Hand-over note after the customer visit

The customer is a specialist maker of handling equipment that sells through dealers, who also install and service it. They want a six-axis industrial robot arm, with a pedestal and a first tool. Plan for 1,500 arms a year. Pedestals and tools are made to order.

- Payload 40 kg at 2.55 m, measured to the wrist centre. The load's centre of mass may lie 200 mm ahead of the tool flange and 100 mm off its axis. The arm must hold it at full reach without a time limit.
- Travel, axes 1 to 6: ±180°, -90/+150°, -180/+75°, ±400°, -125/+120°, ±400°.
- Speed: 175°/s on axes 1 to 3, 250°/s on 4 and 5, 360°/s on 6.
- Repeat a position within 0.1 mm.
- Arm below 550 kg, for the dealers' lifting gear.
- Tools fit ISO 9409-1-100-6-M8. The maker's own tools use six M10 screws on the same 100 mm circle.
- The customer's cabinet supplies 400 V servo power and 24 V for brakes, and takes the joint positions over an RS-485 link. Tools need 8 bar air and 24 V at the upper arm.
- A dealer must be able to change any motor on site without opening the arm's joints, and to release each brake singly at the robot's base.
- Indoor factory floors with dust. No oil may drip on the goods.
- The pedestal lifts the robot's mounting face at least 600 mm off the floor, on a foot within 1.1 m square. Four M20 anchors stand 640 by 820 mm apart. Dealers want spare anchor places, because drills hit reinforcement.
- The first tool carries a steel capsule, 60 mm across, 320 mm long and 1.4 kg. It must not fall when air or power fails.

Works cost of the arm: €18,000 at most, without cabinet, pedestal or tool. Processes and suppliers are open.

# The design

**What full reach asks of the shoulder**

I start at full stretch. With axis 2 set 175 mm ahead of axis 1, a lower arm of 1,095 mm and an upper arm 175 mm up and 1,270 mm out (1,282 mm direct) reach 175 + 1,095 + 1,282 = 2,552 mm. The flange lies 135 mm further on.

The load alone puts 40 × 9.81 × 2.51 = 985 N m on axis 2 when its mass is at the flange. With the arm's own weight I estimate 3,565 N m. A balancer behind the shoulder would take much of that, but it would stand in the way of 240° of travel and give dealers one more thing to service. I leave it out and size the drive instead. A 24 N m motor through 171:1 at 87% gives 3,570 N m. The estimate uses all of it, so mass now decides the rest: a kilogram at the elbow costs 10.7 N m at axis 2, and one at the wrist 23 N m.

That settles where the wrist motors go. Next to the wrist, motors 5 and 6 (5.6 kg each) would sit about 1.1 m further out and add 11.2 × 9.81 × 1.1 = 121 N m. They go on the back of the elbow housing with motor 4, and shafts run through the forearm.

It also settles materials. Elbow housing, gear cover and wrist fork are sand-cast A356, heat-treated to T6 for their threads. Base, frame, lower arm, forearm tube and tilt housing are ductile iron, for stiffness and because bearings can sit, and a seal can run, directly on the forearm. The lower arm is a closed box with a 9 mm outer wall, since axis 1 twists it. At 1,500 a year, sand patterns pay and dies for pieces this large don't. The rear cover is moulded in PC-ABS with 4 mm walls.

**Six drives, axis by axis**

Axes 1 to 3 use bought cycloidal reducers, whose own main bearings carry the arm.

- Axis 1: 9.5 N m × 158 × 0.87 = 1,310 N m rated. The reducer is hollow, for the cables.
- Axis 2: 3,570 N m rated; the reducer limits the peak to 7,800. At 175°/s the motor turns 4,990 rpm of its 5,000.
- Axis 3: the reducer limits it to 1,225 N m. The load with its overhang takes 392 × 1.632 = 640, which leaves 585 for the upper arm. At an estimated 140 kg, that arm must balance within 0.43 m of the axis.
- Axes 4 and 5: gears limit both to 165 N m. The offset load asks 392 × 0.35 = 137.
- Axis 6: 75 N m against 392 × 0.1 = 39.

Axis 4 has two spur stages, 47.7:1. Axes 5 and 6 are driven by two concentric shafts: a tube with a 30 mm bore, and a 26 mm bar inside it. In the wrist each drives a 10-tooth bevel pinion against a 48-tooth ring gear. On axis 6 a further bevel pair then turns the flange.

Ground hypoid gears would run with less play. The cost aim decides against them: I use straight bevels in 16MnCr5, milled, case-hardened and lapped in pairs, then shimmed to 0.05 mm. The spur gears are 42CrMo4 with only their teeth hardened, so the bodies keep their size. Cost is also why the only position sensors are the motors' resolvers.

**A full turn, and cables that survive it**

A fixed stop on axis 1 would cost travel: a 36 mm pin and a lug at least 14 mm wide, at 226 mm radius, take over 6° each side. So the pin hangs on an axle and swings 18° either way, until a cheek of the frame catches it. Axes 2 and 3 end on rubber-sleeved steel dampers about 1° past their range. Pin and dampers are changed after a crash at speed.

Led straight up through axis 1, the harness would twist half a turn each way within some 300 mm. Instead 1,270 mm of it lies coiled in the base and winds like a clock spring. It rises through a 66 mm tube that keeps the oil away, loops outside the shoulder, climbs inside the lower arm and loops round axis 3 to the elbow motors. An air hose and a user cable run with it.

The base holds a measurement board with a backup battery, which reads the resolvers and reports to the cabinet, and a brake board with six buttons sunk in a guard. Lip seals keep the oil in at the turning joints and O-rings at most of the fixed ones; gaskets close the base cover and the connector housing.

**Pedestal and capsule**

At its peak, axis 2 reacts with 7,800 N m and a side force of about 7,800 / 1.48 = 5.3 kN, 1.48 m being the estimated distance to the moving mass. At the mounting face that makes 10.4 kN m, and at the floor 14. Six M16 bolts on a 500 mm circle then see at most 2 × 10.4 / (6 × 0.25) = 14 kN each.

Pedestals are made to order, so a casting pattern makes no sense. Two identical folded halves of 8 mm plate form a six-sided column, welded between a 20 mm foot and a top milled to 25 mm.

Jaws would need a spring or a lock to hold the capsule without air. I hold its end by vacuum on a 48 mm seal inside a printed PA12 sleeve. At 0.6 bar below atmosphere that is 0.06 × 1,810 = 109 N against 14 N of weight. A non-return valve keeps the vacuum, and a puff of air lets go.

**Building and servicing it**

The base stands open underneath while reducer 1, the frame, the shoulder drive and the lower arm go on. Forearm and wrist are built on the bench. The wrist slides onto the forearm while its shafts still turn by hand, and the braked motors follow. The upper arm is hoisted on, then the harness is laid and plugged in, and the covers close. Oil and mastering follow, and last the robot is bolted onto its pedestal. Two reamed 6 mm holes across each joint take the mastering gauge.

Each motor leaves with its pinion after four screws and three plugs; for the four at the elbow the rear cover comes off first. The arm must be propped first, and the oil drained where it stands above the opening.

**Check against the brief**

- Reach: met, 2,552 mm.
- Holding 40 kg at full reach: missed. With the mass as far out as the brief allows, axis 2 needs about 3,565 + 84 = 3,649 N m against 3,570. The peak rating covers it, but not without a time limit. As the arm's weight is an estimate, axis 2 must get a tenth in reserve: a 27 N m motor, for 27 × 171 × 0.87 = 4,017 N m, and a larger reducer of the same ratio that bears as much without end, where the present one bears only 3,630; both add cost. The frame's ring leaves the present reducer 2.5 mm all round, so the ring and the lower arm's hub have to be drawn anew for the larger one. The peak stays limited to 7,800 N m for the pedestal's sake, and whether the power socket's 16 A contacts suffice for the larger motor is to be checked. Axis 3 isn't shown to hold either: the upper arm's balance point has to be worked out from the model, then confirmed by weighing, and beyond 0.43 m axis 3 needs a larger drive too.
- Travel: the joints meet it, the cables miss it. I estimate that the harness flexes on radii of 72, 40 and 35 mm at axes 1, 2 and 3, where 82, 65 and 65 are usual. The coil and both loops must be widened to the usual radii, for which room has to be found in the base and beside the arm. The first harnesses need a flex test. So do the loops that take up axes 4 and 6.
- Speed: met for each axis alone by the motors' top speeds; lifting the load that fast at full stretch takes 3,649 × 3.05 / 0.87 = 12.8 kW from axis 2's motor, which is rated at 5 kW. The larger motor must be chosen to give that for the length of a lift, and the lift is to be tested. With axes 4, 5 and 6 all at full speed in the worst sense, motor 6 would need 3,110 rpm of its 3,000, so the controller gets a limit of 3,000 rpm for that motor, which slows the move by about 4%.
- Repeatability: missed when the load on a wrist axis reverses. Axis 5 has at least 0.05/72 + (0.075/30 + 0.05/76)/4.8 = 1.35 mrad of play, or 0.18 mm at the flange, and axis 6 has more. With the load always on one side it is to be tested. Must 0.1 mm hold on reversal too? If the customer says yes, axes 4 to 6 need ground gears with less play, at a higher cost.
- Mass: met by estimate, 465 kg of the 550 allowed, to which the larger drive of axis 2 will add; to be weighed.
- Tool flange: met, with both screw patterns and a 63 mm centring bore.
- Supplies at the upper arm: met, with one air and one four-pole outlet.
- Cabinet: met in the wiring, with 400 V and the brakes' 24 V through the power socket and a pair for RS-485 through the signal socket; the link is to be tried with the customer's cabinet.
- Motor change and single brake release: met in layout; the motor change is to be timed.
- Dust and oil: to be tested. The base's bottom plate has no gasket and is bedded in sealant; a gasket like the others, 1.6 mm when squeezed, would push its screw heads 0.6 mm out of the mounting face.
- Pedestal: met. The mounting face is at 690 mm, and the foot is 920 mm square with 20 anchor holes, among them the four at 640 by 820 mm. Whether the anchors hold the 14 kN m in a given slab has to be worked out from their maker's figures.
- Capsule: missed in fast moves; at rest the force is ample, but only until the vacuum leaks away. At full stretch with the arm level, axis 1 at full speed and axes 2, 3 and 5 at full speed the same way, the capsule pulls with 1.4 × (2.877 × 3.05² + 1.095 × 3.05² + 1.282 × 6.11² + 0.325 × 10.5²) = 169 N, more than the vacuum's 109. So the capsule needs a spring after all: a clamp on the sleeve, closed by springs and opened by air, must carry twice that, 338 N, even when the vacuum has leaked away, because a sudden stop with the wrist bent adds to the pull. Its grip on the smooth steel, its springs and its air supply have to be worked out. Fast moves of several axes at once, and how long the vacuum holds, are to be tested.
- Cost: not costed; that has to be done against the €18,000, larger drive included, before release. Lapped straight bevels, motor-side sensing only, sand castings and bought reducers serve it.

The model that follows doesn't yet have the stronger drive of axis 2, the wider cable loops or the capsule's clamp. Its release waits for them, for the upper arm's balance point, for the costing and for the customer's answer on the wrist gears.

design.py (build123d, millimetres) builds the pieces and their assembly, and ends with product, the parts list, where each made piece names the folder of its shop programs. Its other words: bodies: what moves as one, the first standing still; joins: how the copies of a body hold; joints: a tree, each at 0 in the pose drawn; stops: copies that meet at the end of a range; couples: gears, screws, belts and cables; followers: pushed along until they touch; order: each copy with the way it comes from, and how far; show: about six seconds of the product at work; stands: false if it is held, hung or bolted down; mounted: what a wall, door or bench holds; pushed: stays until it is moved on; carries: the load of its use; yearly: how many are made in a year; spec: the ratings, loads, sizes and flows of such a product; drives: what moves each axis; tools: tool points with their payload; harnesses: wires and cables with their ends, holds and runs, cut to length. Part 1 of 6:

FILE: design.py
"""Six-axis industrial robot, 40 kg at 2.55 m, on a welded pedestal, with a capsule holder on its flange.

Each link has its own frame: x forward, y to the robot's left and z up when the lower arm is upright and the forearm level.
Round pieces are drawn about their own z axis.
"""
import math
from dataclasses import dataclass
from functools import cache
from multiprocessing import Process, Queue
from typing import NamedTuple

from build123d import *


X, Y, Z = Vector(1, 0, 0), Vector(0, 1, 0), Vector(0, 0, 1)
CUT = Mode.SUBTRACT
PITCH = {3: 0.5, 4: 0.7, 5: 0.8, 6: 1, 8: 1.25, 10: 1.5, 12: 1.75, 16: 2, 20: 2.5}  # ISO 261
CLEAR = {3: 3.4, 4: 4.5, 5: 5.5, 6: 6.6, 8: 9, 10: 11, 12: 13.5, 16: 18}  # ISO 273
WASHER = {6: (6.4, 12, 1.6), 10: (10.5, 20, 2), 16: (17, 30, 3)}  # ISO 7089
CAP_HEAD = {3: (5.5, 2.5), 4: (7, 3), 5: (8.5, 4), 6: (10, 5), 8: (13, 6), 10: (16, 8), 12: (18, 10)}  # ISO 4762: head, key
DRILL_POINT = 140
LEAD_IN = 0.5
EDGE_BREAK = 0.3  # on the cut edges of plates and castings that a hand meets; they are drawn square
STOCK = 3
DRAFT = 1.5
PRESS = 0.035
K5 = 0.012  # ISO 286: shafts in bearings and hubs
N7 = 0.02  # ISO 286: bearing housings, and keyed hubs that are shrunk on
H7 = 0.02  # ISO 286: housings in which an outer ring slides
END_FLOAT = 0.4
SHRINK = 0.03  # pinions in the motors' shafts
SLIP = 0.04
CORD, GROOVE_DEPTH = 2, 1.6  # O-rings, squeezed by a fifth
GROOVE_WIDTH, RADIAL_GROOVE = 3, 2.6  # in a face, and round a spigot
GASKET_T, GASKET = 2, 1.6  # flat rubber, free and squeezed
SHIM = 1  # chosen on assembly, to preload a pair of bearings or to set the play of a bevel mesh


class Holes(NamedTuple):
    """Like holes: their mouths, the way out of the metal, diameter or thread, and depth."""
    at: list
    out: Vector
    d: float
    depth: float
    kind: str = "plain"
    through: bool = False
    fine: float = 0
    point: float = DRILL_POINT

    @property
    def pitch(self):
        return self.fine or PITCH[self.d]


class Steps(NamedTuple):
    """A turned piece from z = start: (diameter, up to z) outside and inside."""
    start: float
    outside: list
    inside: list = []
    chamfer: float = LEAD_IN


class Spur(NamedTuple):
    module: float
    teeth: int
    start: float
    end: float
    spline: bool = False

    @property
    def thinned(self):
        return 0 if self.spline else self.module * SPUR_PLAY / 2


class Bevel(NamedTuple):
    """Straight bevel teeth on shafts at right angles; the cones' apex is the origin and the gear lies toward +z."""
    module: float
    teeth: int
    mate: int
    face: float
    shift: float
    outside: float


class Key(NamedTuple):
    """DIN 6885 A, of square section, with its depth in the shaft and in the hub."""
    width: float
    length: float
    seat: float
    way: float


class Servo(NamedTuple):
    frame: float
    length: float
    flange: float
    pilot: float
    circle: float
    screw: int
    nose: float
    socket: float
    pin: float


@dataclass(eq=False)
class Cycloid:
    """A reducer from the seat of its case (z = 0) to the face of its carrier."""
    pilot: float
    back: float
    flange: float
    flange_t: float
    front: float
    face: float
    carrier: float
    disc: float
    race: float
    pins: int
    pin_circle: float
    pin: float
    throw: float
    planet: Spur
    sun: int
    hollow: float
    case_bolts: list
    case_screw: int
    carrier_bolts: list
    carrier_screw: int


def polar(radius, angle, centre=(0, 0)):
    return centre[0] + radius * math.cos(math.radians(angle)), centre[1] + radius * math.sin(math.radians(angle))


def circle_of(count, diameter, first=0, centre=(0, 0)):
    return [polar(diameter / 2, first + 360 * k / count, centre) for k in range(count)]


def grid(us, vs):
    return [(u, v) for u in us for v in vs]


def rect(u0, u1, v0, v1, r=0):
    return [(u0, v0, r), (u1, v0, r), (u1, v1, r), (u0, v1, r)]


def square(centre, side, r=0):
    return rect(centre[0] - side / 2, centre[0] + side / 2, centre[1] - side / 2, centre[1] + side / 2, r)


def both_sides(half):
    """An outline from its half at u >= 0."""
    return half + [(-u, *rest) for u, *rest in reversed(half) if u]


def spun(outline, angle, centre=(0, 0)):
    """An outline turned about its origin, which then goes to centre."""
    return [(*polar(math.hypot(u, v), math.degrees(math.atan2(v, u)) + angle, centre), r) for u, v, r in outline]


def stop_face(damper, end, centre):
    """The two edges of the face that a damper meets square-on, just past that end of its range about centre."""
    radius, way = math.hypot(*damper), math.copysign(1, end)
    return spun([(radius + side * STOP_FACE / 2, -way * DAMPER_SLEEVE / 2, 4) for side in (-1, 1)],
                math.degrees(math.atan2(*damper[::-1])) - end - way * OVERRUN, centre)


def grown(outline, by):
    """An outline of (u, v, radius) moved outward."""
    points = [Vector(p[:2]) for p in outline]
    sense = math.copysign(1, sum(a.cross(b).Z for a, b in zip(points, points[1:] + points[:1])))
    out = []
    for k, p in enumerate(points):
        a, b = (p - points[k - 1]).normalized(), (points[(k + 1) % len(points)] - p).normalized()
        q, r = p + (a + b).cross(Z) * (sense * by / (1 + a.dot(b))), outline[k][2] if len(outline[k]) > 2 else 0
        out.append((q.X, q.Y, r and max(r + by * math.copysign(1, a.cross(b).Z * sense), 0)))
    return out


def seat_of(bearing_size):
    return bearing_size[1] - N7


def sliding_seat(bearing_size):
    return bearing_size[1] + H7


def relief_behind(bearing_size):
    """The recess in a seat's floor that keeps the inner ring free."""
    return bearing_size[1] - 6


def on_x(x, spots):
    return [Vector(x, u, v) for u, v in spots]


def on_y(y, spots):
    return [Vector(u, y, v) for u, v in spots]


def on_z(z, spots):
    return [Vector(u, v, z) for u, v in spots]


def centres(a, b):
    return a.module * (a.teeth + b.teeth) / 2


# ---- Axes
SHOULDER = (175, 495)
LOWER_ARM = 1095
ELBOW_RISE = 175
FOREARM = 1270
FLANGE_FACE = 135
POSE = {1: 20.5, 2: 35, 3: 1, 4: -15, 5: 11, 6: -15}
RANGE = {1: (-180, 180), 2: (-90, 150), 3: (-180, 75), 4: (-400, 400), 5: (-125, 120), 6: (-400, 400)}
SPEED = {1: 175, 2: 175, 3: 175, 4: 250, 5: 250, 6: 360}

# ---- End stops of axes 2 and 3. A sleeve bears on its whole length; it takes the drive's peak torque or a slow overrun, and is changed after a crash
OVERRUN, STOP_FACE, DAMPER_SLEEVE = 1, 48, 50
DAMPER, DAMPER_2_SEAT, DAMPER_2_LENGTH, DAMPER_3_LENGTH = 40, -98, 28, 50
DAMPER_CORE, DAMPER_FOOT, DAMPER_GRIP, DAMPER_SOCKET = 30, 4, 14, 17  # a spigot in the socket takes the blow
DAMPER_2_SPOTS, DAMPER_3_SPOTS = [(44, 226), (-40, 236)], [(118, 243), (120, 115.5)]
FRAME_STOP = [*stop_face(DAMPER_2_SPOTS[0], RANGE[2][1], SHOULDER), (120, 222, 0), (120, 291, 0)]  # a lug on the right of the neck
ARM_STOP = [*stop_face(DAMPER_3_SPOTS[0], RANGE[3][0], (0, LOWER_ARM)), (-56, 796, 4), (-56, 866, 4)]  # a pad on the back of the lower arm

# ---- Bought drives
LARGE = Servo(frame=174, length=300, flange=20, pilot=130, circle=200, screw=12, nose=32, socket=20, pin=6)
MEDIUM = Servo(frame=130, length=245, flange=12, pilot=110, circle=145, screw=8, nose=24, socket=15, pin=5)
SMALL = Servo(frame=100, length=175, flange=10, pilot=60, circle=115, screw=6, nose=24, socket=15, pin=5)
NOSE_LENGTH, SOCKET_DEPTH, CROSS_PIN_AT, PILOT_HEIGHT = 18, 26, 10, 3
CRANKS, PILLARS = (210, 330, 90), [a + b for a in (30, 150, 270) for b in (-17, 0, 17)]
SWIVEL = Cycloid(pilot=300, back=-28, flange=372, flange_t=22, front=49, face=65, carrier=244, disc=15, race=15, pins=52, pin_circle=276, pin=8,
                 throw=1.6, planet=Spur(1.5, 48, 52, 63), sun=63, hollow=76, case_bolts=circle_of(12, 344, 15), case_screw=12,
                 carrier_bolts=[polar(110, a) for a in PILLARS], carrier_screw=12)
SHOULDER_GEAR = Cycloid(pilot=270, back=-28, flange=325, flange_t=30, front=68, face=80, carrier=220, disc=22, race=18, pins=40, pin_circle=244, pin=10,
                        throw=1.8, planet=Spur(1.5, 68, -44, -31), sun=16, hollow=0, case_bolts=circle_of(12, 300, 15), case_screw=12,
                        carrier_bolts=circle_of(16, 184), carrier_screw=12)
ELBOW_GEAR = Cycloid(pilot=180, back=-19, flange=217, flange_t=18, front=48, face=58, carrier=146, disc=12, race=12, pins=40, pin_circle=162, pin=6,
                     throw=1.2, planet=Spur(1, 64, -30, -21), sun=16, hollow=0, case_bolts=circle_of(12, 200, 15), case_screw=8,
                     carrier_bolts=circle_of(12, 120, 15), carrier_screw=10)
CENTRE_WHEEL = Spur(2, 92, 69, 83)
SWIVEL_PINION_TEETH = 23
SPUR_PLAY = 0.05  # times the module, in each mesh; only the teeth of these gears are hardened, so their bodies keep their size
BEVEL_PLAY = 0.05  # each pair is lapped together after hardening, and shimmed to this at its tightest place
RUN_OUT = 11  # for the hob
SHORT_KEY, LONG_KEY = Key(5, 12, 3, 2.3), Key(6, 28, 3.5, 2.8)
END_WASHER, SEALING_WASHER = (13, 35, 5), (12.7, 19, 1.5)  # DIN 6340; bonded seal M12
PLUG_COLLAR, PLUG_SEAT = 5, 20  # an oil plug is tightened with its collar and seal on a machined seat
# A round dowel locates each oil-tight joint, and a diamond pin, which is free toward the dowel, clocks it
DOWEL, DOWEL_LENGTH = 8, 20
DIAMOND_HEAD, DIAMOND_LAND, DIAMOND_WAIST = 7.96, 1.5, 5
P6 = 0.02  # ISO 286: the diamond pin's shank

# ---- Pedestal
PEDESTAL = 690
FOOT_SIDE, FOOT_T, FOOT_CORNER, FOOT_HOLE = 920, 20, 80, 22
FOOT_HOLES = [(410, 70), (410, -70), (410, 320), (410, -320), (385, 385)]  # on each side
ANCHORS = grid((-320, 320), (-410, 410))
TOP_T, TOP_RAW = 25, 30  # the top is milled flat to 0.2 once the pedestal is welded
TOP_OUTLINE = [(-345, -320, 10), (335, -320, 175), (335, 320, 175), (-345, 320, 10)]
COLUMN_FLATS = (342, 167)  # from the axis to a face, below and above
COLUMN_T, COLUMN_BEND = 8, 12
COLUMN_HOLE, COLUMN_HOLE_AT = 50, (-32, 218)

# ---- Base
BASE_R, BASE_TOP, BASE_FLOOR = 256, 130, 12
FEET, FOOT_SEAT, FOOT_SPOT = (0, 120, 240), 38, 36
FOOT_BOLTS = [polar(250, a + b) for a in FEET for b in (-5, 5)]
BOX_BACK, BOX_TOP, BOX_HALF = -335, 170, 115
PIN_SWEEP = 250
STOP_LUG = [(100, rect(-244, -202, -28, 28, 4)), (165, rect(-241, -206, -7, 7, 4))]  # its flanks lean as the stop pin does
BASE_OPENING, BASE_COVER_Z = rect(BOX_BACK + 13, -268, -88, 88, 8), BOX_TOP + GASKET
BASE_COVER_T, BASE_COVER_BACK = 4, -412
BASE_COVER_SPOTS = grid((-320, -270), (-101, 101))
CONNECTOR_JOINT, CONNECTOR_DEPTH, CONNECTOR_WALL = BOX_BACK - GASKET, 67, 5
CONNECTOR_OUTLINE = (-106, 106, 14, 138)
CONNECTOR_SPOTS = grid((-94, 94), (26, 126))
CONNECTOR_FACE = CONNECTOR_JOINT - CONNECTOR_DEPTH
POWER_AT, POWER_WINDOW, POWER_PITCH = (-32, 84), (82, 35), (103, 32)  # heavy-duty housing of size 16 B
POWER_SPOTS = grid(*[(middle - pitch / 2, middle + pitch / 2) for middle, pitch in zip(POWER_AT, POWER_PITCH)])
SIGNAL_AT, USER_AT, AIR_AT = (58, 76), (56, 112), (-60, 40)
SMB_AT, SMB_SIZE, SMB_Z = (-272, 0), (90, 170), 22
SMB_SPOTS = grid((-39, -3), (-79, 79))  # all under the base cover, through whose opening the board is changed
SMB_POSTS = SMB_SPOTS + [(38, -2.5)]  # the last only stands on the floor, and takes the push of the resolver plugs
SMB_PLUGS = {"J1": (35.5, -14, 22), "J2": (35.5, 42, 24), "J3": (-35.5, 56, 4)}  # Micro-Fit sockets: pin 1, and the number of pins
BRAKE_AT, BRAKE_SIZE, BRAKE_DROP = (-295, 0), (46, 160), 8
BRAKE_SPOTS = grid((-17, 17), (-74, 0, 74))
BUTTONS = [(-10, y) for y in (-58, -36, -14, 14, 36, 58)]
BUTTON_HOLE, BUTTON_HEIGHT = 12, 5
GUARD_T, GUARD_HOLE = 4, 18  # the buttons lie sunk in a guard
BOARD_T = 1.6
GUIDE_Y, GUIDE_WIDTH, GUIDE_T, GUIDE_BEND = -42, 70, 6, 16
GUIDE_PATH = [(-338, 0), (-398, 0), (-424, 52), (-424, 156)]
GUIDE_SPOTS = [(-356, GUIDE_Y + y) for y in (-20, 20)]
GUIDE_CLAMP_Z = 132
EARTH_AT, HOUSING_EARTH_AT, EARTH_BOSS, EARTH_SPOT = (-62, 121), (6, 118), 21, 20  # on the base's back, and on a boss in the connector housing
TOOTHED_WASHER, RING_TERMINAL = (6.4, 11, 0.7), 1  # DIN 6798 A, pressed flat
# Axis 1 winds the harness like a clock spring, between a clamp on the floor and one under the carrier; it glides on the bottom plate
TRUNK_EYE, TRUNK_SCREWS = 30, [(-29, 0), (29, 0)]
FLOOR_CLAMP_R, FLOOR_CLAMP_ANGLE, FLOOR_CLAMP_SEAT = 186, 150, 17
CARRIER_CLAMP_R, CARRIER_CLAMP_SKEW = 88, 48
FLOOR_CLAMP = Rot(0, 0, FLOOR_CLAMP_ANGLE) * Pos(FLOOR_CLAMP_R, 0, FLOOR_CLAMP_SEAT)
CARRIER_CLAMP = Rot(0, 0, CRANKS[2]) * Pos(CARRIER_CLAMP_R, 0, SWIVEL.back) * Rot(180, 0, CARRIER_CLAMP_SKEW)
BOTTOM_D, BOTTOM_T, BOTTOM_SEAT = 460, 2, 7
BOTTOM_SPOTS = [polar(216, a + b) for a in FEET for b in (-10, 10)]
DRAIN_ANGLE, DRAIN_Z, DRAIN_BORE, DRAIN_THREAD, DRAIN_SHANK, DRAIN_HEAD = FEET[2], 111, 6, 8, 64, 14  # axis 1 drains into a foot's pocket
DRAIN_WAY = Vector(polar(1, DRAIN_ANGLE))
CASE_DRAIN_TAP = Holes([DRAIN_WAY * SWIVEL.pilot / 2 + Z * (DRAIN_Z - BASE_TOP)], DRAIN_WAY, 10, 10.5, "tap", True, 1)
BASE_DRAIN_HOLE = Holes([DRAIN_WAY * (SWIVEL.pilot / 2 + DRAIN_SHANK) + Z * DRAIN_Z], DRAIN_WAY, CLEAR[10], DRAIN_SHANK + 1, through=True)
BASE_BOSS_AT = (-9, 208)
BASE_BOLT_HOLES = Holes(on_z(FOOT_SEAT, FOOT_BOLTS), Z, CLEAR[16], FOOT_SEAT, through=True)
SLEEVE_SPOTS, SLEEVE_D, SLEEVE_SEAT = FOOT_BOLTS[3:5], 22, 7  # guide sleeves round two of the bolts
BASE_BOLT_SINKS = Holes(on_z(FOOT_SEAT + STOCK, FOOT_BOLTS), Z, FOOT_SPOT, STOCK, "flat")
BASE_CASE_TAPS = Holes(on_z(BASE_TOP, SWIVEL.case_bolts), Z, 12, 25, "tap", True)
BASE_COVER_TAPS = Holes(on_z(BOX_TOP, BASE_COVER_SPOTS), Z, 6, 12, "tap")
BASE_BACK_TAPS = Holes(on_x(BOX_BACK, CONNECTOR_SPOTS), -X, 6, 14, "tap")
BASE_CLIP_TAPS = Holes([(FLOOR_CLAMP * Pos(u, v, BOTTOM_SEAT - FLOOR_CLAMP_SEAT)).position for u, v in TRUNK_SCREWS], -Z, 6, FLOOR_CLAMP_SEAT - BOTTOM_SEAT, "tap", True)
CARRIER_CLIP_TAPS = Holes([(CARRIER_CLAMP * Pos(*spot)).position for spot in TRUNK_SCREWS], -Z, 6, 10, "tap")
BASE_BOTTOM_TAPS = Holes(on_z(BOTTOM_SEAT, BOTTOM_SPOTS), -Z, 4, 10, "tap")
BASE_EARTH_TAP = Holes(on_x(BOX_BACK, [EARTH_AT]), -X, 6, BASE_OPENING[0][0] - BOX_BACK, "tap", True)
HOUSING_EARTH_TAP = Holes(on_x(CONNECTOR_FACE + EARTH_BOSS, [HOUSING_EARTH_AT]), X, 6, 12, "tap")
BATTERY_AT, BATTERY_T, BATTERY_SPOTS = (22, 42), 18, [(-18, 0), (18, 0)]  # inside the connector housing, with which it comes off
SMB_FLOOR_SPOTS = [(SMB_AT[0] + u, SMB_AT[1] + v) for u, v in SMB_SPOTS]
BASE_SMB_HOLES = Holes(on_z(0, SMB_FLOOR_SPOTS), -Z, CLEAR[3], BASE_FLOOR, through=True)
BASE_SMB_SINKS = Holes(on_z(0, SMB_FLOOR_SPOTS), -Z, 8, 4, "flat")

# ---- Frame
FRAME_BOTTOM, FRAME_TOP = 175, 325
FRAME_SEAT = BASE_TOP + SWIVEL.face
MOTOR_1_AT = (-CENTRE_WHEEL.module * (CENTRE_WHEEL.teeth + SWIVEL_PINION_TEETH) / 2, 0)
RING_R, RING_LEFT, RING_RIGHT, RING_SEAT, RING_MOUTH, RING_PILOT_END = 177, 45, -80, -40, 330, -10
PINION_ROOM, FRAME_ROOF, TUBE_SEAT, TUBE_SPOT = 55 + H7, 298, 74, 86
TUBE_SHOULDER = FRAME_ROOF + STOCK
SHELF_D, SHELF_BOTTOM, SHELF_TOP, INPUT_BEARING_TOP = 80, 218, 240, 235  # it holds the bearing beside the pinion of axis 1
FRAME_FRONT, FRAME_SIDE = 204, 196
REAR_BOSS, REAR_BOSS_AT = 150, (-112, 250)
LEVEL_BOSS, LEVEL_AT = 170, (-20, 242)  # the oil of axis 1 stands at this plug, over the bearing of the pinion
NECK_RIB = [(210, 279, 0), (238, 279, 4), (268, 316, 4), (240, 324, 0)]
STOP_R, STOP_PIN, STOP_PIVOT, STOP_TILT, STOP_NECK, STOP_AXLE = 226, 36, 256, 18, 24, 12
STOP_BLOCK = (44, 64, 22)
STOP_CHEEKS, STOP_CHEEK_HALF = [(140, FRAME_BOTTOM - 5, 0), (240, FRAME_BOTTOM - 5, 0), (240, 208, 5), (140, 212, 0)], 74
STOP_SPOTS = [(y, STOP_PIVOT) for y in (-23, 23)]
STOP_STEPS = Steps(-104, [(STOP_PIN, -20), (STOP_NECK, 12)])
STOP_EYE = grown(rect(STOP_R - STOP_NECK / 2, STOP_R + STOP_NECK / 2, -16.5, 16.5, STOP_NECK / 2), 0.2)
POST_AT = (-62, -82)
POST_STEPS = Steps(-20, [(16 + PRESS, 0), (26, 101)])
SYNC_TOP, SYNC_T, SYNC_WIDTH, SYNC_BEND = 684, 6, 36, 40
SYNC_PATH = [(285, 0), (150, 0), (62, -36)]
SYNC_SPOTS = [(x, 8) for x in (178, 204)]
FRAME_CARRIER_TAPS = Holes(on_z(FRAME_SEAT, [(-v, u) for u, v in SWIVEL.carrier_bolts]), -Z, 12, 20, "tap")
FRAME_MOTOR_1_TAPS = Holes(on_z(FRAME_TOP, circle_of(4, MEDIUM.circle, 45, MOTOR_1_AT)), Z, 8, 16, "tap")
FRAME_MOTOR_2_TAPS = Holes(on_y(RING_LEFT, circle_of(4, LARGE.circle, 45, SHOULDER)), Y, 12, 23, "tap")
FRAME_CASE_TAPS = Holes(on_y(RING_SEAT, [(SHOULDER[0] + u, SHOULDER[1] + v) for u, v in SHOULDER_GEAR.case_bolts]), -Y, 12, 23, "tap")
FRAME_STOP_TAPS = Holes(on_x(FRAME_FRONT, STOP_SPOTS), X, 8, 14, "tap")
FRAME_RIGHT_CLIP_TAP = Holes(on_y(-FRAME_SIDE, [(52, 284)]), -Y, 6, 12, "tap")
FRAME_REAR_CLIP_TAP = Holes(on_y(-REAR_BOSS, [REAR_BOSS_AT]), -Y, 6, 12, "tap")
FRAME_POST_HOLE = Holes(on_z(FRAME_TOP, [POST_AT]), Z, 16, FRAME_TOP - FRAME_ROOF, "ream", True)
FRAME_SYNC_TAPS = Holes(on_z(SYNC_TOP, SYNC_SPOTS), Z, 6, 12, "tap")
FRAME_OIL_TAPS = Holes(on_y(RING_LEFT, [polar(106, a, SHOULDER) for a in (90, 270)]), Y, 12, 35, "tap", True)
FRAME_KNOB_TAP = Holes(on_y(RING_LEFT - 2, [polar(146, 123, SHOULDER)]), Y, 6, 10, "tap")
FRAME_FILL_TAP, FRAME_RELIEF_TAP = (Holes(on_z(FRAME_TOP, [spot]), Z, 12, FRAME_TOP - FRAME_ROOF, "tap", True) for spot in ((-62, 88), (-36, -92)))
FRAME_LEVEL_TAP = Holes(on_y(-LEVEL_BOSS, [LEVEL_AT]), -Y, 12, 22, "tap", True)

# ---- Lower arm
ARM_SEAT = RING_SEAT - SHOULDER_GEAR.face
ARM_RIM, ARM_PARTING, ARM_OUTSIDE, ARM_WALL, ARM_HUB_FLOOR = ARM_SEAT + 4, -215, -240, 7, -142
# along the arm, half width at the parting, half width and y of the inner face
ARM_ROWS = [(30, 138, 104, -127), (130, 124, 94, -123), (215, 115, 86, -107), (300, 112, 80, -99), (465, 111, 72, -111),
            (705, 111, 66, -136), (860, 110, 64, -147), (980, 107, 64, -149), (1075, 102, 64, -149)]
ARM_HUBS = [(0, 150, 132, 112), (LOWER_ARM, 113, 90, 76)]  # place; radius of hub, boss and pocket
ARM_WINDOWS = [rect(-31, 31, z - 52, z + 52, 30) for z in (465, 705)]
ARM_EXIT = rect(-28, 28, 872, 968, 26)
ARM_BEAD, ARM_BEAD_Y = 22, (-132, -158, -167)  # beads inside stiffen the edges of these three openings
ARM_BACK_WALL = 9  # the outer wall closes the section against the twist from axis 1
HAND_HOLE, HAND_HOLE_SPOTS = 76, [(7, 585), (7, 781)]  # to the screws of the harness clips
ARM_ENTRY = rect(-30, 30, 290, 426, 29)  # for the harness
ARM_RIB, ARM_RIB_END = rect(92, 117, 120, 134, 4), -156
ARM_RIB_HOLLOW = rect(-57, 57, 273, 285, 5)  # the rib behind the dampers is cored out from inside
ARM_VENT = Holes(on_y(-143, [(-20, 834)]), Y, 8, 14, through=True)
ARM_COVER_OUTLINE, ARM_COVER_T = rect(-100, 100, 420, 972, 30), 2
ARM_COVER_SPOTS = grid((-88, 88), (515, 820, 950))
ARM_PAD_X = 116
ARM_PADS = [(-226, -160, 268, 330), (-232, -126, 985, 1062), (-238, -210, 518, 546), (-238, -210, 826, 854)]
ARM_CLIP_SEAT, ARM_CLIP_BOSS = -168, 17  # slim, so that the bosses freeze with the wall they stand on
ARM_CLIP_SPOTS = [(25, 585), (25, 790)]
ARM_SHOULDER_HOLES = Holes(on_y(ARM_HUB_FLOOR, SHOULDER_GEAR.carrier_bolts), -Y, CLEAR[12], ARM_SEAT - ARM_HUB_FLOOR, through=True)
ARM_ELBOW_HOLES = Holes(on_y(ARM_HUB_FLOOR, [(u, LOWER_ARM + v) for u, v in ELBOW_GEAR.carrier_bolts]), -Y, CLEAR[10], ARM_SEAT - ARM_HUB_FLOOR, through=True)
ARM_SPOT_FACES = Holes([p - Y * STOCK for p in ARM_SHOULDER_HOLES.at + ARM_ELBOW_HOLES.at], -Y, 24, STOCK, "flat")
ARM_COVER_TAPS = Holes(on_y(ARM_OUTSIDE, ARM_COVER_SPOTS), -Y, 8, ARM_BACK_WALL, "tap", True)
ARM_OUTER_CLIP_TAP = Holes(on_y(ARM_OUTSIDE, [(50, 220)]), -Y, 6, ARM_BACK_WALL, "tap", True)
ARM_INNER_CLIP_TAPS = Holes(on_y(ARM_CLIP_SEAT, ARM_CLIP_SPOTS), -Y, 6, 12, "tap")
ARM_DAMPER_TAPS = Holes(on_y(DAMPER_2_SEAT - DAMPER_SOCKET, DAMPER_2_SPOTS), Y, 12, 27, "tap")
ARM_PAD_TAPS = Holes(on_x(ARM_PAD_X, grid((-220, -180), (1015, 1032))), X, 6, 8, "tap")
ARM_SPARE_TAPS = Holes(on_x(ARM_PAD_X, [(-200, 292), (-226, 532), (-226, 840)]), X, 6, 10, "tap")  # for a user's hoses; screws keep them shut

# ---- Elbow housing, gear cover and rear cover
TUBE_AT = (0, ELBOW_RISE)
ELBOW_SEAT = ARM_SEAT + ELBOW_GEAR.face
ELBOW_BACK, ELBOW_FRONT, ELBOW_RIGHT = 70, 160, -118
MOTOR_3_FACE, WRIST_MOTOR_FACE, GEAR_FLOOR, ELBOW_PILOT_END = -5, 66, 86, -42
CASE_OUTLINE = [(-122, 48, 12), (208, 48, 12), (221, 130, 40), (222, 275, 14), (200, 307, 14), (0, 331, 40), (-60, 328, 14), (-122, 262, 14)]
GEAR_ROOM = [(-102, 73, 85), (192, 73, 55), (192, 262, 30), (20, 290, 60), (-102, 280, 85)]  # milled with its O-ring groove
GEAR_STEP, GEAR_WELL = 134, [(-30, 73, 30), *GEAR_ROOM[1:4], (-22, 286, 20), (-82, 212, 60), (-82, 146, 60)]  # it leaves metal for the dampers
WING_RIBS = [[(205, 52), (285, 55), (285, 65), (205, 62)], [(180, -108), (272, -66), (272, -55), (180, -97)]]
SIDE_BOSS, SIDE_BOSS_SPOTS = 227, [(100, 259), (96, 182)]
APRON_OUTLINE = [(-58, -150, 20), (10, -155, 60), (186, -132, 20), (211, 90, 10), (-58, 90, 10)]
WING_OUTLINE = [(150, -130, 5), (192, -129, 20), (268, -74, 20), (286, 121, 16), (150, 140, 5)]
NOSE_SPOTS = [(-100, 68), (50, 60), (192, 66), (206, 150), (200, 282), (97, 302), (20, 310), (-40, 312), (-100, 262)]
NOSE_NOTCHES = [(-1, -1), (0, -1), (1, -1), (1, 0), (1, 1), (0, 1), (0, 1), (0, 1), (-2, 1)]  # the way each screw's notch opens
NOSE_SEAT, NOSE_PLATE, NOSE_END, NOSE_RECESS = 176, 194, 320, 164
NOSE_DOWELS = [(206, 215), (-60, 62)]
NOSE_OIL_SPOTS, NOSE_OIL_SEAT = [(127, 260), (160, 112)], NOSE_PLATE - 2  # spot faces for the seals of the oil plugs
NOSE_PANEL, NOSE_BOSS_AT, NOSE_RIB_ANGLE = [(60, 128, 0), (184, 128, 14), (184, 226, 14), (60, 256, 0)], (72, 270), -46
BEAD_Y, APRON_BLOCK = 5, rect(-60, -40, -66, -42, 3)  # a bead runs along the top of the housing and of the rear cover
ELBOW_GROOVE = grown(GEAR_ROOM, 3.2)
COVER_BACK, COVER_WALL, COVER_LUG = -316, 4, 10
COVER_CORNER = COVER_WALL / 2  # in the inside corners of its walls
COVER_HOLE = 7  # ISO 273 coarse, for the scatter of the moulding
COVER_SPOTS = [(231, 258), (230, 160), (289, 60), (276, -58), (-84, 270), (-84, 135)]  # those on the right lie beside the well of the gears
# facets of the rear cover: a point on each, and its outward direction
COVER_FACETS = [((70, 0, 332), (-0.02, 0.12, 1)), ((70, 0, 332), (-0.02, -0.05, 1)), ((70, 211, 291), (-0.03, 1, 0.7)),
                ((70, 222, 275), (-0.02, 1, -0.01)), ((70, 220, 130), (-0.03, 1, -0.13)), ((70, 10, -155), (-0.03, 0.13, -1)),
                ((70, -74, 0), (-0.02, -1, 0)), ((70, -66, 320), (-0.03, -1, 1)), ((-81, 0, 330), (-0.36, 0, 1)),
                ((-150, 217, 187), (-0.7, 1, 0)), ((-116, 217, 279), (-1, 0.9, 0.4)), ((-215, 0, -146), (-1, 0.2, -1)),
                ((-60, 175, -128), (-0.7, 0.8, -1)), ((COVER_BACK, 0, 0), (-1, 0, 0))]
BULGE_FACETS = [((70, 286, 120), (-0.04, 1, -0.09)), ((70, 286, 121), (-0.3, 0.14, 1)), ((70, 268, -74), (-0.04, 0.72, -1)),
                ((-80, 278, 40), (-1, 0.35, 0)), ((-62, 262, -62), (-1, 0.9, -1)), ((70, 140, 0), (-0.1, -1, 0)), ((70, 0, -122), (-0.1, 0, -1))]
COVER_STEPS = [(-92, 0, 322), (-40, 100, 316)]  # where the lanes of its sloping top begin
COVER_NOTCH = [(80, -132, 0), (80, 116, 0), (-114, 111, 100), (-114, -10, 5), (-232, -13, 20), (-232, -125, 20)]
NOTCH_FLOOR, NOTCH_DRAFT = -62, 3  # a slide of the mould forms this notch
CABLE_PLATE_OUTLINE, CABLE_PLATE_T = [(-230, -123, 19), (-70, -123, 8), (-112, -15, 8), (-230, -15, 19)], 3
CABLE_PLATE_SPOTS, CABLE_CLIP_AT, CABLE_HOLE, CABLE_HOLE_AT = [(-124, -46), (-108, -102)], (-172, -26), 56, (-188, -84)
USER_OUT_AT, AIR_OUT_AT, SPARE_SPOTS = (57, -79), (22, -45), [(60, 8), (105, 8)]
APRON_FRONT, APRON_WALL = 125, 9

# ---- Gears in the elbow, drawn at their x along the forearm
WHEEL_6, WHEEL_4, WHEEL_5 = Spur(1, 147, 90, 102), Spur(1, 152, 105, 117), Spur(1, 152, 120, 132)  # the pinion of motor 5 passes the first
WEB_HOLE, WEB_SPOTS = 25, circle_of(9, 102, 20)
TUBE_WHEEL, IDLER_PINION = Spur(2, 96, 138, 160), Spur(2, 17, 136, 162)
MOTOR_SPAN, MOTOR_RECESS = 85, SMALL.pilot + 0.6
IDLER_ANGLE, MOTOR_ANGLE = -12, {4: 80, 5: 90, 6: -30}
IDLER_AT = polar(centres(TUBE_WHEEL, IDLER_PINION), IDLER_ANGLE, TUBE_AT)
WRIST_MOTOR_AT = {n: polar(MOTOR_SPAN, a, IDLER_AT if n == 4 else TUBE_AT) for n, a in MOTOR_ANGLE.items()}
WHEELS = {4: WHEEL_4, 5: WHEEL_5, 6: WHEEL_6}
PINION_HOLE = 28
# bearings and seals: bore, outside, width
B_6002, B_6006, B_61905, B_61908 = (15, 32, 9), (30, 55, 13), (25, 42, 9), (40, 62, 12)
B_16012, B_3204, B_71814 = (60, 95, 11), (20, 47, 20.6), (70, 90, 10)
B_32922, B_32006, B_32906, B_32908, B_NA4904 = (110, 150, 25), (30, 55, 17), (30, 47, 12), (40, 62, 15), (20, 37, 17)
TUBE_SEAL, TILT_SEAL, TRUNNION_SEAL, FLANGE_SEAL = (130, 160, 12), (70, 85, 8), (75, 95, 8), (55, 72, 8)
ROOT_SEAL, TIP_SEAL, BETWEEN_SEAL = (45, 62, 7), (45, 58, 7), (26, 34, 4)  # on the drive shafts; they part the oil of the elbow from that of the wrist
SHIMS = {"Forearm shim": (110.1, 122), "Tilt shim": (84, 89.9), "Flange shim": (30.1, 37), "Pinion shim": (20.1, 26), "Ring shim": (70.1, 76), "Cross shim": (30.1, 35)}
TUBE_BEARINGS_AT, TUBE_SEAL_AT, TUBE_START, TUBE_COLLAR = (166, 279), 307, 169, 323
ELBOW_BEARINGS = [(TUBE_AT, B_61905), (IDLER_AT, B_6002)]
# The idler goes in with both bearings on it: off its axis until the front one has passed the forearm's wheel, then across in a counterbore, and home
IDLER_BEARING_AT, IDLER_WAY, IDLER_ASIDE = 171, 38, 2
SHAFT_5_BORE, SHAFT_6_BAR = 30, BETWEEN_SEAL[0]  # the bar lets the flange yield 0.07 degrees at its rated torque

# ---- Forearm and wrist; the wrist's x counts from its centre
WRIST_JOINT, WRIST_FLANGE_T, TUBE_FLANGE_T = -185, 24, 16
TUBE_END = FOREARM + WRIST_JOINT
TUBE_ROWS = [(93, 335, 8), (69, 410, 80), (63, 520, 0), (52, 930, 300), (52, 1010, 100), (62, TUBE_END - TUBE_FLANGE_T - 6, 0)]  # radius, x, blend
TUBE_WALL, ROOT_CORE, TIP_CORE = 6, ROOT_SEAL[1] - 2 * STOCK, TIP_SEAL[1] - 2 * STOCK
TUBE_RIB = [(390, 82, 11), (514, 63, 8)]  # it runs out from the mastering boss: x, height and half width
TUBE_MOUTH = 2  # both cored ends flare so far round their seats: a lead-in, and room for the facing tool beside the centre
TUBE_NECK = 2 * TUBE_ROWS[-1][0] - 4  # a turned band behind the flange, the track of the steady rest while the seats are ground
WRIST_OUTLINE = both_sides([(58, -80, 12), (100, -40, 16), (102, 0, 0), (100, 40, 16), (58, 80, 12)])
WRIST_SPOTS = grid((-54, 54), (-58, 58))
DRUM_R, FORK_GAP, FORK_FACE, WRIST_HALF, DRUM_ROOM, DRUM_FLOOR = 87, 38, 90, 106, 148, 64
TILT_R, TILT_HALF, TILT_HUB, TILT_BACK, TILT_NOSE, TILT_BORE, TILT_THROAT = 75, 36, 58, -52, 118, 62, 48
WRIST_SPUR_5, WRIST_SPUR_6 = Spur(1.5, 40, -174, -162), Spur(1.5, 40, -159, -147)
TOOTH_CHAMFER = 1.5  # these teeth slide into mesh as the wrist goes on
PINION_OFFSET = centres(WRIST_SPUR_5, WRIST_SPUR_5)
PINION_SPOTS = [(PINION_OFFSET, 0), (-PINION_OFFSET, 0)]
WRIST_FLOOR, PINION_SHOULDER, SLEEVE_COLLAR = -138, -76, -112
WRIST_ROOM = rect(-PINION_OFFSET - 33, PINION_OFFSET + 33, -36, 36, 33)
PINION_WAY = Holes(on_x(WRIST_FLOOR, PINION_SPOTS), -X, 36, 87, "flat")
WRIST_GROOVE, TILT_O_RING, SIDE_CORD = grown(WRIST_ROOM, 3.5), 63, 1.5
RETAINER_T, RETAINER_SPOTS = 3, grid((-PINION_OFFSET, PINION_OFFSET), (-29, 29))
BEVEL_PINION, BEVEL_RING = Bevel(3, 10, 48, 20, 0.35, 35), Bevel(3, 48, 10, 20, -0.35, 144)  # straight bevel pairs
CROSS_MITRE, FLANGE_MITRE = Bevel(3.5, 20, 17, 15, 0, 73), Bevel(3.5, 17, 20, 15, 0, 61)
ADDENDUM, DEDENDUM = 0.9, 1.1
RING_BEARINGS_AT, TILT_SEAL_AT = (DRUM_FLOOR - B_71814[2], 87), 44.5
RING_SPOTS = [polar(26, a + b) for a in (90, 270) for b in (-40, 0, 40)]
RING_SCREW_SEAT, RING_PILOT, OIL_WAY = 75, 20, 12
SIDE_COVER_SPOTS, SIDE_COVER_SEAT = circle_of(6, 160, 30), 96
SIDE_PLUG_AT, SIDE_PLUG_SEAT = (62, 0), WRIST_HALF - PLUG_COLLAR  # the oil plug lies sunk in the thick ring of each cover
SIDE_RECESS = DRUM_ROOM + 4, FORK_FACE - 0.8 * SIDE_CORD  # diameter and floor, for the O-ring under each cover
MITRE_WAY, MITRE_WAY_FLOOR = 75, 17
TRUNNION_T, TRUNNION_SPOTS = 4, [polar(43, a + b) for a in (90, 270) for b in (-45, 0, 45)]
TRUNNION_RECESS = MITRE_WAY + 4, TILT_HALF - 0.8 * SIDE_CORD
CROSS_BEARING_AT, CROSS_END = 38, 79
FLANGE_BEARINGS_AT = (48, 94)
FLANGE_SPLINE, CROSS_SPLINE = Spur(1, 24, 24, 36, True), Spur(1, 24, 65, CROSS_END - 1, True)  # involute splines, tight on their flanks
FLANGE_D, FLANGE_T, FLANGE_CIRCLE, FLANGE_CENTRING = 125, 16, 100, 63  # ISO 9409-1-100-6-M8, with the maker's own six M10 between
FLANGE_SPOTS, ISO_ANGLE = circle_of(6, FLANGE_CIRCLE), 15

# ---- Tool
HOLDER_DISC, HOLDER_T, HOLDER_D, HOLDER_END = 130, 8, 76, 327
CAPSULE_D, CAPSULE_START, CAPSULE_END, CAPSULE_SEAL = 60, 166, 485, (48, 3)
LATTICE_ROWS, LATTICE_COUNT, LATTICE_SLOT, LATTICE_LEAN, LATTICE_WALL = (205, 229, 253, 277, 301), 10, (22, 7), 12, 4
RIM_SLOTS_AT, RIM_SLOT = 320, (10, 4)
VALVE_PLATE_T, VALVE_PLATE_OUTLINE = 4, [(42, -72, 6), (130, -60, 12), (130, 104, 12), (42, 104, 8), (42, 50, 4), (70, 22, 25), (70, -22, 25), (42, -50, 4)]
EJECTOR_X = 117
EJECTOR_SPOTS, VALVE_SPOTS = [(EJECTOR_X, -20), (EJECTOR_X, 60)], [(54, 92), (78, 92)]
HOLDER_PORT_AT = 156

ELBOW_CASE_TAPS = Holes(on_y(ELBOW_SEAT, ELBOW_GEAR.case_bolts), -Y, 8, 19, "tap")
ELBOW_MOTOR_3_TAPS = Holes(on_y(MOTOR_3_FACE, circle_of(4, MEDIUM.circle, 45)), Y, 8, 16, "tap")
ELBOW_OIL_TAPS = Holes(on_y(MOTOR_3_FACE, [(0, -76), (0, 76)]), Y, 12, 24, "tap", True)
ELBOW_MOTOR_TAPS = Holes(on_x(WRIST_MOTOR_FACE, [p for at in WRIST_MOTOR_AT.values() for p in circle_of(4, SMALL.circle, 45, at)]), -X, 6, 12, "tap")
ELBOW_NOSE_TAPS = Holes(on_x(ELBOW_FRONT, NOSE_SPOTS), X, 10, 22, "tap")
ELBOW_DOWEL_HOLES = Holes(on_x(ELBOW_FRONT, NOSE_DOWELS), X, DOWEL, 11, "ream")
ELBOW_COVER_TAPS = Holes(on_x(ELBOW_BACK, COVER_SPOTS), -X, 6, 12, "tap")
ELBOW_DAMPER_TAPS = Holes(on_y(ELBOW_RIGHT + DAMPER_SOCKET, DAMPER_3_SPOTS), -Y, 12, 27, "tap")
ELBOW_SIDE_TAPS = Holes(on_y(SIDE_BOSS, SIDE_BOSS_SPOTS), Y, 8, 14, "tap")
ELBOW_PLATE_TAPS = Holes(on_y(ELBOW_SEAT, CABLE_PLATE_SPOTS), -Y, 6, 12, "tap")
ELBOW_USER_HOLES = Holes(on_x(APRON_FRONT, [USER_OUT_AT, AIR_OUT_AT, *SPARE_SPOTS]), X, 16, APRON_WALL, "tap", True, 1.5)
NOSE_HOLES = Holes(on_x(NOSE_SEAT, NOSE_SPOTS), X, CLEAR[10], NOSE_SEAT - ELBOW_FRONT, through=True)
NOSE_SINKS = Holes(on_x(NOSE_SEAT + 2, NOSE_SPOTS), X, 18, 2, "flat")
NOSE_DOWEL_HOLES = Holes(on_x(ELBOW_FRONT, NOSE_DOWELS), -X, DOWEL, 11, "ream")
NOSE_OIL_SINKS = Holes(on_x(NOSE_PLATE, NOSE_OIL_SPOTS), X, PLUG_SEAT, NOSE_PLATE - NOSE_OIL_SEAT, "flat")
NOSE_OIL_TAPS = Holes(on_x(NOSE_OIL_SEAT, NOSE_OIL_SPOTS), X, 12, NOSE_OIL_SEAT - NOSE_RECESS, "tap", True)
TUBE_WHEEL_SPOTS = circle_of(8, 88, 22.5)
TUBE_TAPS = Holes(on_z(TUBE_START, TUBE_WHEEL_SPOTS), -Z, 8, 16, "tap")
TUBE_FLANGE_HOLES = Holes(on_z(TUBE_END, WRIST_SPOTS), Z, CLEAR[10], TUBE_FLANGE_T, through=True)
WRIST_DOWELS = [(0, -62), (0, 62)]
TUBE_DOWEL_HOLES = Holes(on_z(TUBE_END, WRIST_DOWELS), Z, DOWEL, 11, "ream")
FORK_TAPS = Holes(on_x(WRIST_JOINT, WRIST_SPOTS), -X, 10, 22, "tap")
FORK_DOWEL_HOLES = Holes(on_x(WRIST_JOINT, WRIST_DOWELS), -X, DOWEL, 11, "ream")
FORK_RETAINER_TAPS = Holes(on_x(WRIST_FLOOR, RETAINER_SPOTS), -X, 5, 11, "tap")
FORK_COVER_TAPS = {side: Holes(on_y(side * FORK_FACE, SIDE_COVER_SPOTS), Y * side, 5, 12, "tap") for side in (-1, 1)}
TILT_TAPS = Holes(on_y(-TILT_HALF, RING_SPOTS), -Y, 8, 13, "tap")
TILT_TRUNNION_TAPS = Holes(on_y(TILT_HALF, TRUNNION_SPOTS), Y, 4, 10, "tap")
FLANGE_TAPS = Holes(on_z(FLANGE_FACE, FLANGE_SPOTS), Z, 10, FLANGE_T, "tap", True)
FLANGE_DOWEL_HOLE = Holes(on_z(FLANGE_FACE, [polar(FLANGE_CIRCLE / 2, 90)]), Z, 8, 10, "ream")
FLANGE_ISO_TAPS = Holes(on_z(FLANGE_FACE, circle_of(6, FLANGE_CIRCLE, ISO_ANGLE)), Z, 8, FLANGE_T, "tap", True)
FLANGE_ISO_DOWEL_HOLE = Holes(on_z(FLANGE_FACE, [polar(FLANGE_CIRCLE / 2, ISO_ANGLE + 30)]), Z, 8, 10, "ream")
FLANGE_END_TAP = Holes(on_z(FLANGE_SPLINE.start, [(0, 0)]), -Z, 12, 18, "tap")

# ---- Mastering: with an axis at zero, two reamed holes lie parallel across its joint, and a gauge's two pins enter both
MASTER_SPOTS = {1: (X, (212, 28, 118), (FRAME_FRONT, 28, 187)),
                2: (X, (SHOULDER[0] + RING_R - 1, -66, SHOULDER[1]), (ARM_HUBS[0][2] + 1.5, -132, 0)),
                3: (X, (ARM_PAD_X, -140, LOWER_ARM - 45), (APRON_FRONT, -30, -45)),
                4: (Y, (NOSE_END - 8, 98.5, ELBOW_RISE), (374, 90, 0)),
                5: (-Z, (0, -52, -DRUM_R), (0, -12, -TILT_R)),
                6: (-Z, (TILT_NOSE - 6, 0, -52), (FLANGE_FACE - FLANGE_T / 2, 0, -FLANGE_D / 2))}


def master_hole(axis, moving, about_z=False):
    out, spot = MASTER_SPOTS[axis][0], Vector(MASTER_SPOTS[axis][1 + moving])
    if about_z:
        out, spot = Plane.YZ.to_local_coords(out), Plane.YZ.to_local_coords(spot)
    return Holes([spot], out, 6, 7, "ream")


# ================================================================ Features
def plane_at(axis, level):
    """The sketch plane across an axis: (y, z) across x, (x, z) across y, (x, y) across z."""
    return Plane.YZ.offset(level) if axis == X else Plane.XZ.offset(-level) if axis == Y else Plane.XY.offset(level)


def corners_of(outline):
    """For each corner (u, v, radius): where its arc begins, its middle and its end, or just the sharp corner."""
    out = []
    for before, here, after in zip(outline[-1:] + outline[:-1], outline, outline[1:] + outline[:1]):
        p, r = Vector(here[:2]), here[2] if len(here) > 2 else 0
        a, b = (Vector(before[:2]) - p).normalized(), (Vector(after[:2]) - p).normalized()
        half = math.radians(a.get_angle(b)) / 2
        out.append([p + a * (r / math.tan(half)), p + (a + b).normalized() * (r / math.sin(half) - r), p + b * (r / math.tan(half))] if r else [p])
    return out


def sketch_of(outline, plane=Plane.XY):
    corners = corners_of(outline)
    with BuildSketch(plane) as sketch:
        with BuildLine():
            for here, after in zip(corners, corners[1:] + corners[:1]):
                if len(here) == 3:
                    ThreePointArc(*here)
                if (here[-1] - after[0]).length > 1e-6:
                    Line(here[-1], after[0])
        make_face()
    return sketch.sketch


def prism(axis, start, end, outline, draft=0, mode=Mode.ADD):
    """Extrudes an outline along an axis; with draft it narrows toward its end."""
    face, way = sketch_of(outline, plane_at(axis, start)).face(), axis * math.copysign(1, end - start)
    extrude(face if face.normal_at().dot(way) > 0 else -face, abs(end - start), dir=way, taper=draft, mode=mode)


def lofted(axis, sections, ruled=True, mode=Mode.ADD):
    loft([sketch_of(outline, plane_at(axis, level)).face() for level, outline in sections], ruled=ruled, mode=mode)


def revolved(axis, profile, centre=(0, 0), mode=Mode.ADD):
    """Revolves a profile of (radius, level, corner radius) about an axis through centre."""
    across = plane_at(axis, 0)
    origin = across.from_local_coords(centre)
    seam = across.x_dir * 0.6 - across.y_dir * 0.8
    revolve(sketch_of(profile, Plane(origin, x_dir=seam, z_dir=seam.cross(axis))).face(), Axis(origin, axis), mode=mode)


def disc(axis, start, end, diameter, centre=(0, 0), draft=0, mode=Mode.ADD):
    narrow = abs(end - start) * math.tan(math.radians(draft))
    revolved(axis, [(0, start), (diameter / 2, start), (diameter / 2 - narrow, end), (0, end)], centre, mode)


def ring(start, end, bore, outside, mode=Mode.ADD):
    revolved(Z, rect(bore / 2, outside / 2, start, end), mode=mode)


def bore(axis, mouth, floor, diameter, centre=(0, 0)):
    """A seat with a lead-in at its mouth."""
    r, lead = diameter / 2, math.copysign(LEAD_IN, floor - mouth)
    revolved(axis, [(0, mouth), (r + LEAD_IN, mouth), (r, mouth + lead), (r, floor), (0, floor)], centre, CUT)


def o_ring_groove(axis, face, way, path):
    """Along a path, in a face that looks along way (1 or -1)."""
    outer, inner = (sketch_of(grown(path, side * GROOVE_WIDTH / 2), plane_at(axis, face)) for side in (1, -1))
    extrude((outer - inner).face(), GROOVE_DEPTH, dir=axis * -way, mode=CUT)


def faced(axis, level, way, outline):
    """Takes the stock off a face that looks along way (1 or -1)."""
    prism(axis, level, level + way * 5 * STOCK, outline, mode=CUT)


def drilled_size(holes):
    """Diameter and full depth of the drill."""
    if holes.kind == "tap":
        return round(holes.d - holes.pitch, 1), holes.depth + 3 * holes.pitch * (not holes.through)
    if holes.kind == "ream":
        return round(holes.d) - 0.15, holes.depth
    return holes.d, holes.depth


def drilled(*sets):
    tools = []
    for holes in sets:
        r, (core, deep) = holes.d / 2, drilled_size(holes)
        profile = [(0, 0), (r, 0), (r, -holes.depth)]
        if holes.through or holes.kind == "flat":
            profile += [(0, -holes.depth)]
        else:
            profile += [(core / 2, -holes.depth), (core / 2, -deep)] * (holes.kind == "tap")
            profile += [(0, -deep - core / 2 / math.tan(math.radians(holes.point / 2)))]
        tool = Solid.revolve(sketch_of(profile, Plane.XZ).face(), 360, Axis.Z)
        tools += [Plane(at, z_dir=holes.out).location * tool for at in holes.at]
    if tools:
        add(tools, mode=CUT)


def step_line(start, steps, inward, lead=LEAD_IN):
    """(radius, z) along stepped diameters, with a lead-in on each edge that stands out."""
    line, sign = [], -1 if inward else 1
    for k, (d, end) in enumerate(steps):
        r, begin = d / 2, steps[k - 1][1] if k else start
        first, last = (d > 0 and (not 0 <= n < len(steps) or sign * (d - steps[n][0]) > 2 * lead) for n in (k - 1, k + 1))
        line += [(r - sign * lead, begin), (r, begin + lead)] if first else [(r, begin)]
        line += [(r, end - lead), (r - sign * lead, end)] if last else [(r, end)]
    return line


def lines_of(steps):
    """The outer and the inner line of a turned piece, each with z rising."""
    return step_line(steps.start, steps.outside, False, steps.chamfer), step_line(steps.start, steps.inside or [(0, steps.outside[-1][1])], True)


def turned(outer, inner):
    while len(inner) > 2 and inner[0][0] == inner[1][0] == inner[2][0] == 0:
        inner = inner[:1] + inner[2:]
    revolved(Z, outer + inner[::-1])


def blend(part, radius):
    """Fillets the seam that the last feature made with the piece."""
    fillet(part.edges(Select.NEW), radius)


def faceted(facets, inset, front):
    """What lies behind all the facets and behind x = front."""
    with BuildPart() as block:
        prism(X, front, -500, rect(-400, 400, -400, 500))
        for point, way in facets:
            split(bisect_by=Plane(point, z_dir=way).offset(-inset), keep=Keep.BOTTOM)
    return block.part


def strip_outline(path, thickness, bend):
    """The edge of a bent strip that lies to the right of its path."""
    points = [Vector(p) for p in path]
    ways = [(b - a).normalized() for a, b in zip(points, points[1:])]
    near, far = [], []
    for p, a, b in zip(points, ways[:1] + ways, ways + ways[-1:]):
        turn = a.cross(b).Z
        q = p + (a + b).cross(Z) * (thickness / (1 + a.dot(b)))
        near.append((p.X, p.Y, 0 if abs(turn) < 1e-9 else bend + thickness * (turn < 0)))
        far.append((q.X, q.Y, 0 if abs(turn) < 1e-9 else bend + thickness * (turn > 0)))
    return near + far[::-1]


# ================================================================ Pedestal
FOOT_OUTLINE = both_sides([(FOOT_SIDE / 2 - FOOT_CORNER, -FOOT_SIDE / 2, 10), (FOOT_SIDE / 2, FOOT_CORNER - FOOT_SIDE / 2, 10),
                           (FOOT_SIDE / 2, FOOT_SIDE / 2 - FOOT_CORNER, 10), (FOOT_SIDE / 2 - FOOT_CORNER, FOOT_SIDE / 2, 10)])
FOOT_SPOTS = [p for u, v in FOOT_HOLES for p in ((u, v), (-v, u), (-u, -v), (v, -u))]
TOP_TAPS = Holes(on_z(TOP_T, FOOT_BOLTS), Z, 16, TOP_T, "tap", True)
TOP_SLEEVE_SEATS = Holes(on_z(TOP_T, SLEEVE_SPOTS), Z, SLEEVE_D, SLEEVE_SEAT, "ream", point=118)
COLUMN_HEIGHT, BEND_RELIEF = PEDESTAL - TOP_T - FOOT_T, 0.8
COLUMN_LEAN = math.atan((COLUMN_FLATS[0] - COLUMN_FLATS[1]) / COLUMN_HEIGHT)
COLUMN_SLANT = (COLUMN_HEIGHT - COLUMN_T * math.sin(COLUMN_LEAN)) / math.cos(COLUMN_LEAN)
COLUMN_FOLD = 2 * math.degrees(math.asin(math.cos(COLUMN_LEAN) / 2))
COLUMN_HALVES = [(COLUMN_FLATS[0] - (COLUMN_T + COLUMN_BEND) * math.cos(COLUMN_LEAN) - up * math.sin(COLUMN_LEAN)) * math.tan(math.pi / 6)
                 for up in (0, COLUMN_SLANT)]  # half a flat face, below and above


def column_face(angle):
    """The outside of a face of the column: x along its foot, y up its slope."""
    origin = (*polar(COLUMN_FLATS[0], angle), COLUMN_T * math.sin(COLUMN_LEAN))
    return Plane(origin, x_dir=(*polar(1, angle + 90), 0), z_dir=(*polar(math.cos(COLUMN_LEAN), angle), math.sin(COLUMN_LEAN)))


def plate(outline, thickness, *holes):
    """A flat piece with holes, given as (diameter, spots)."""
    prism(Z, 0, thickness, outline)
    for diameter, spots in holes:
        with Locations(*spots):
            Hole(diameter / 2)


@cache
def make_foot_plate():
    with BuildPart() as part:
        plate(FOOT_OUTLINE, FOOT_T, (FOOT_HOLE, FOOT_SPOTS))
    return part.part


@cache
def make_column_half():
    low, high = COLUMN_HALVES
    with BuildPart() as part:
        for angle, left, right in ((-30, 0, 1), (30, -1, 1), (90, -1, 1), (150, -1, 0)):
            face = column_face(angle)
            flat = sketch_of([(left * low, 0), (right * low, 0), (right * high, COLUMN_SLANT), (left * high, COLUMN_SLANT)], face)
            extrude(flat, COLUMN_T, dir=-face.z_dir)
            if right:
                foot, head = face.from_local_coords((low, 0)), face.from_local_coords((high, COLUMN_SLANT))
                edge = sketch_of(rect(-COLUMN_T, 0, 0, (head - foot).length - BEND_RELIEF), Plane(foot, x_dir=face.z_dir, z_dir=face.z_dir.cross(head - foot)))
                revolve(edge.face(), Axis(foot - face.z_dir * (COLUMN_T + COLUMN_BEND), head - foot), COLUMN_FOLD)
        with Locations(column_face(30).location * Pos(*COLUMN_HOLE_AT)):
            Hole(COLUMN_HOLE / 2, COLUMN_T)
    return part.part


@cache
def make_top_plate():
    with BuildPart() as part:
        plate(TOP_OUTLINE, TOP_T)
        drilled(TOP_TAPS, TOP_SLEEVE_SEATS)
    return part.part
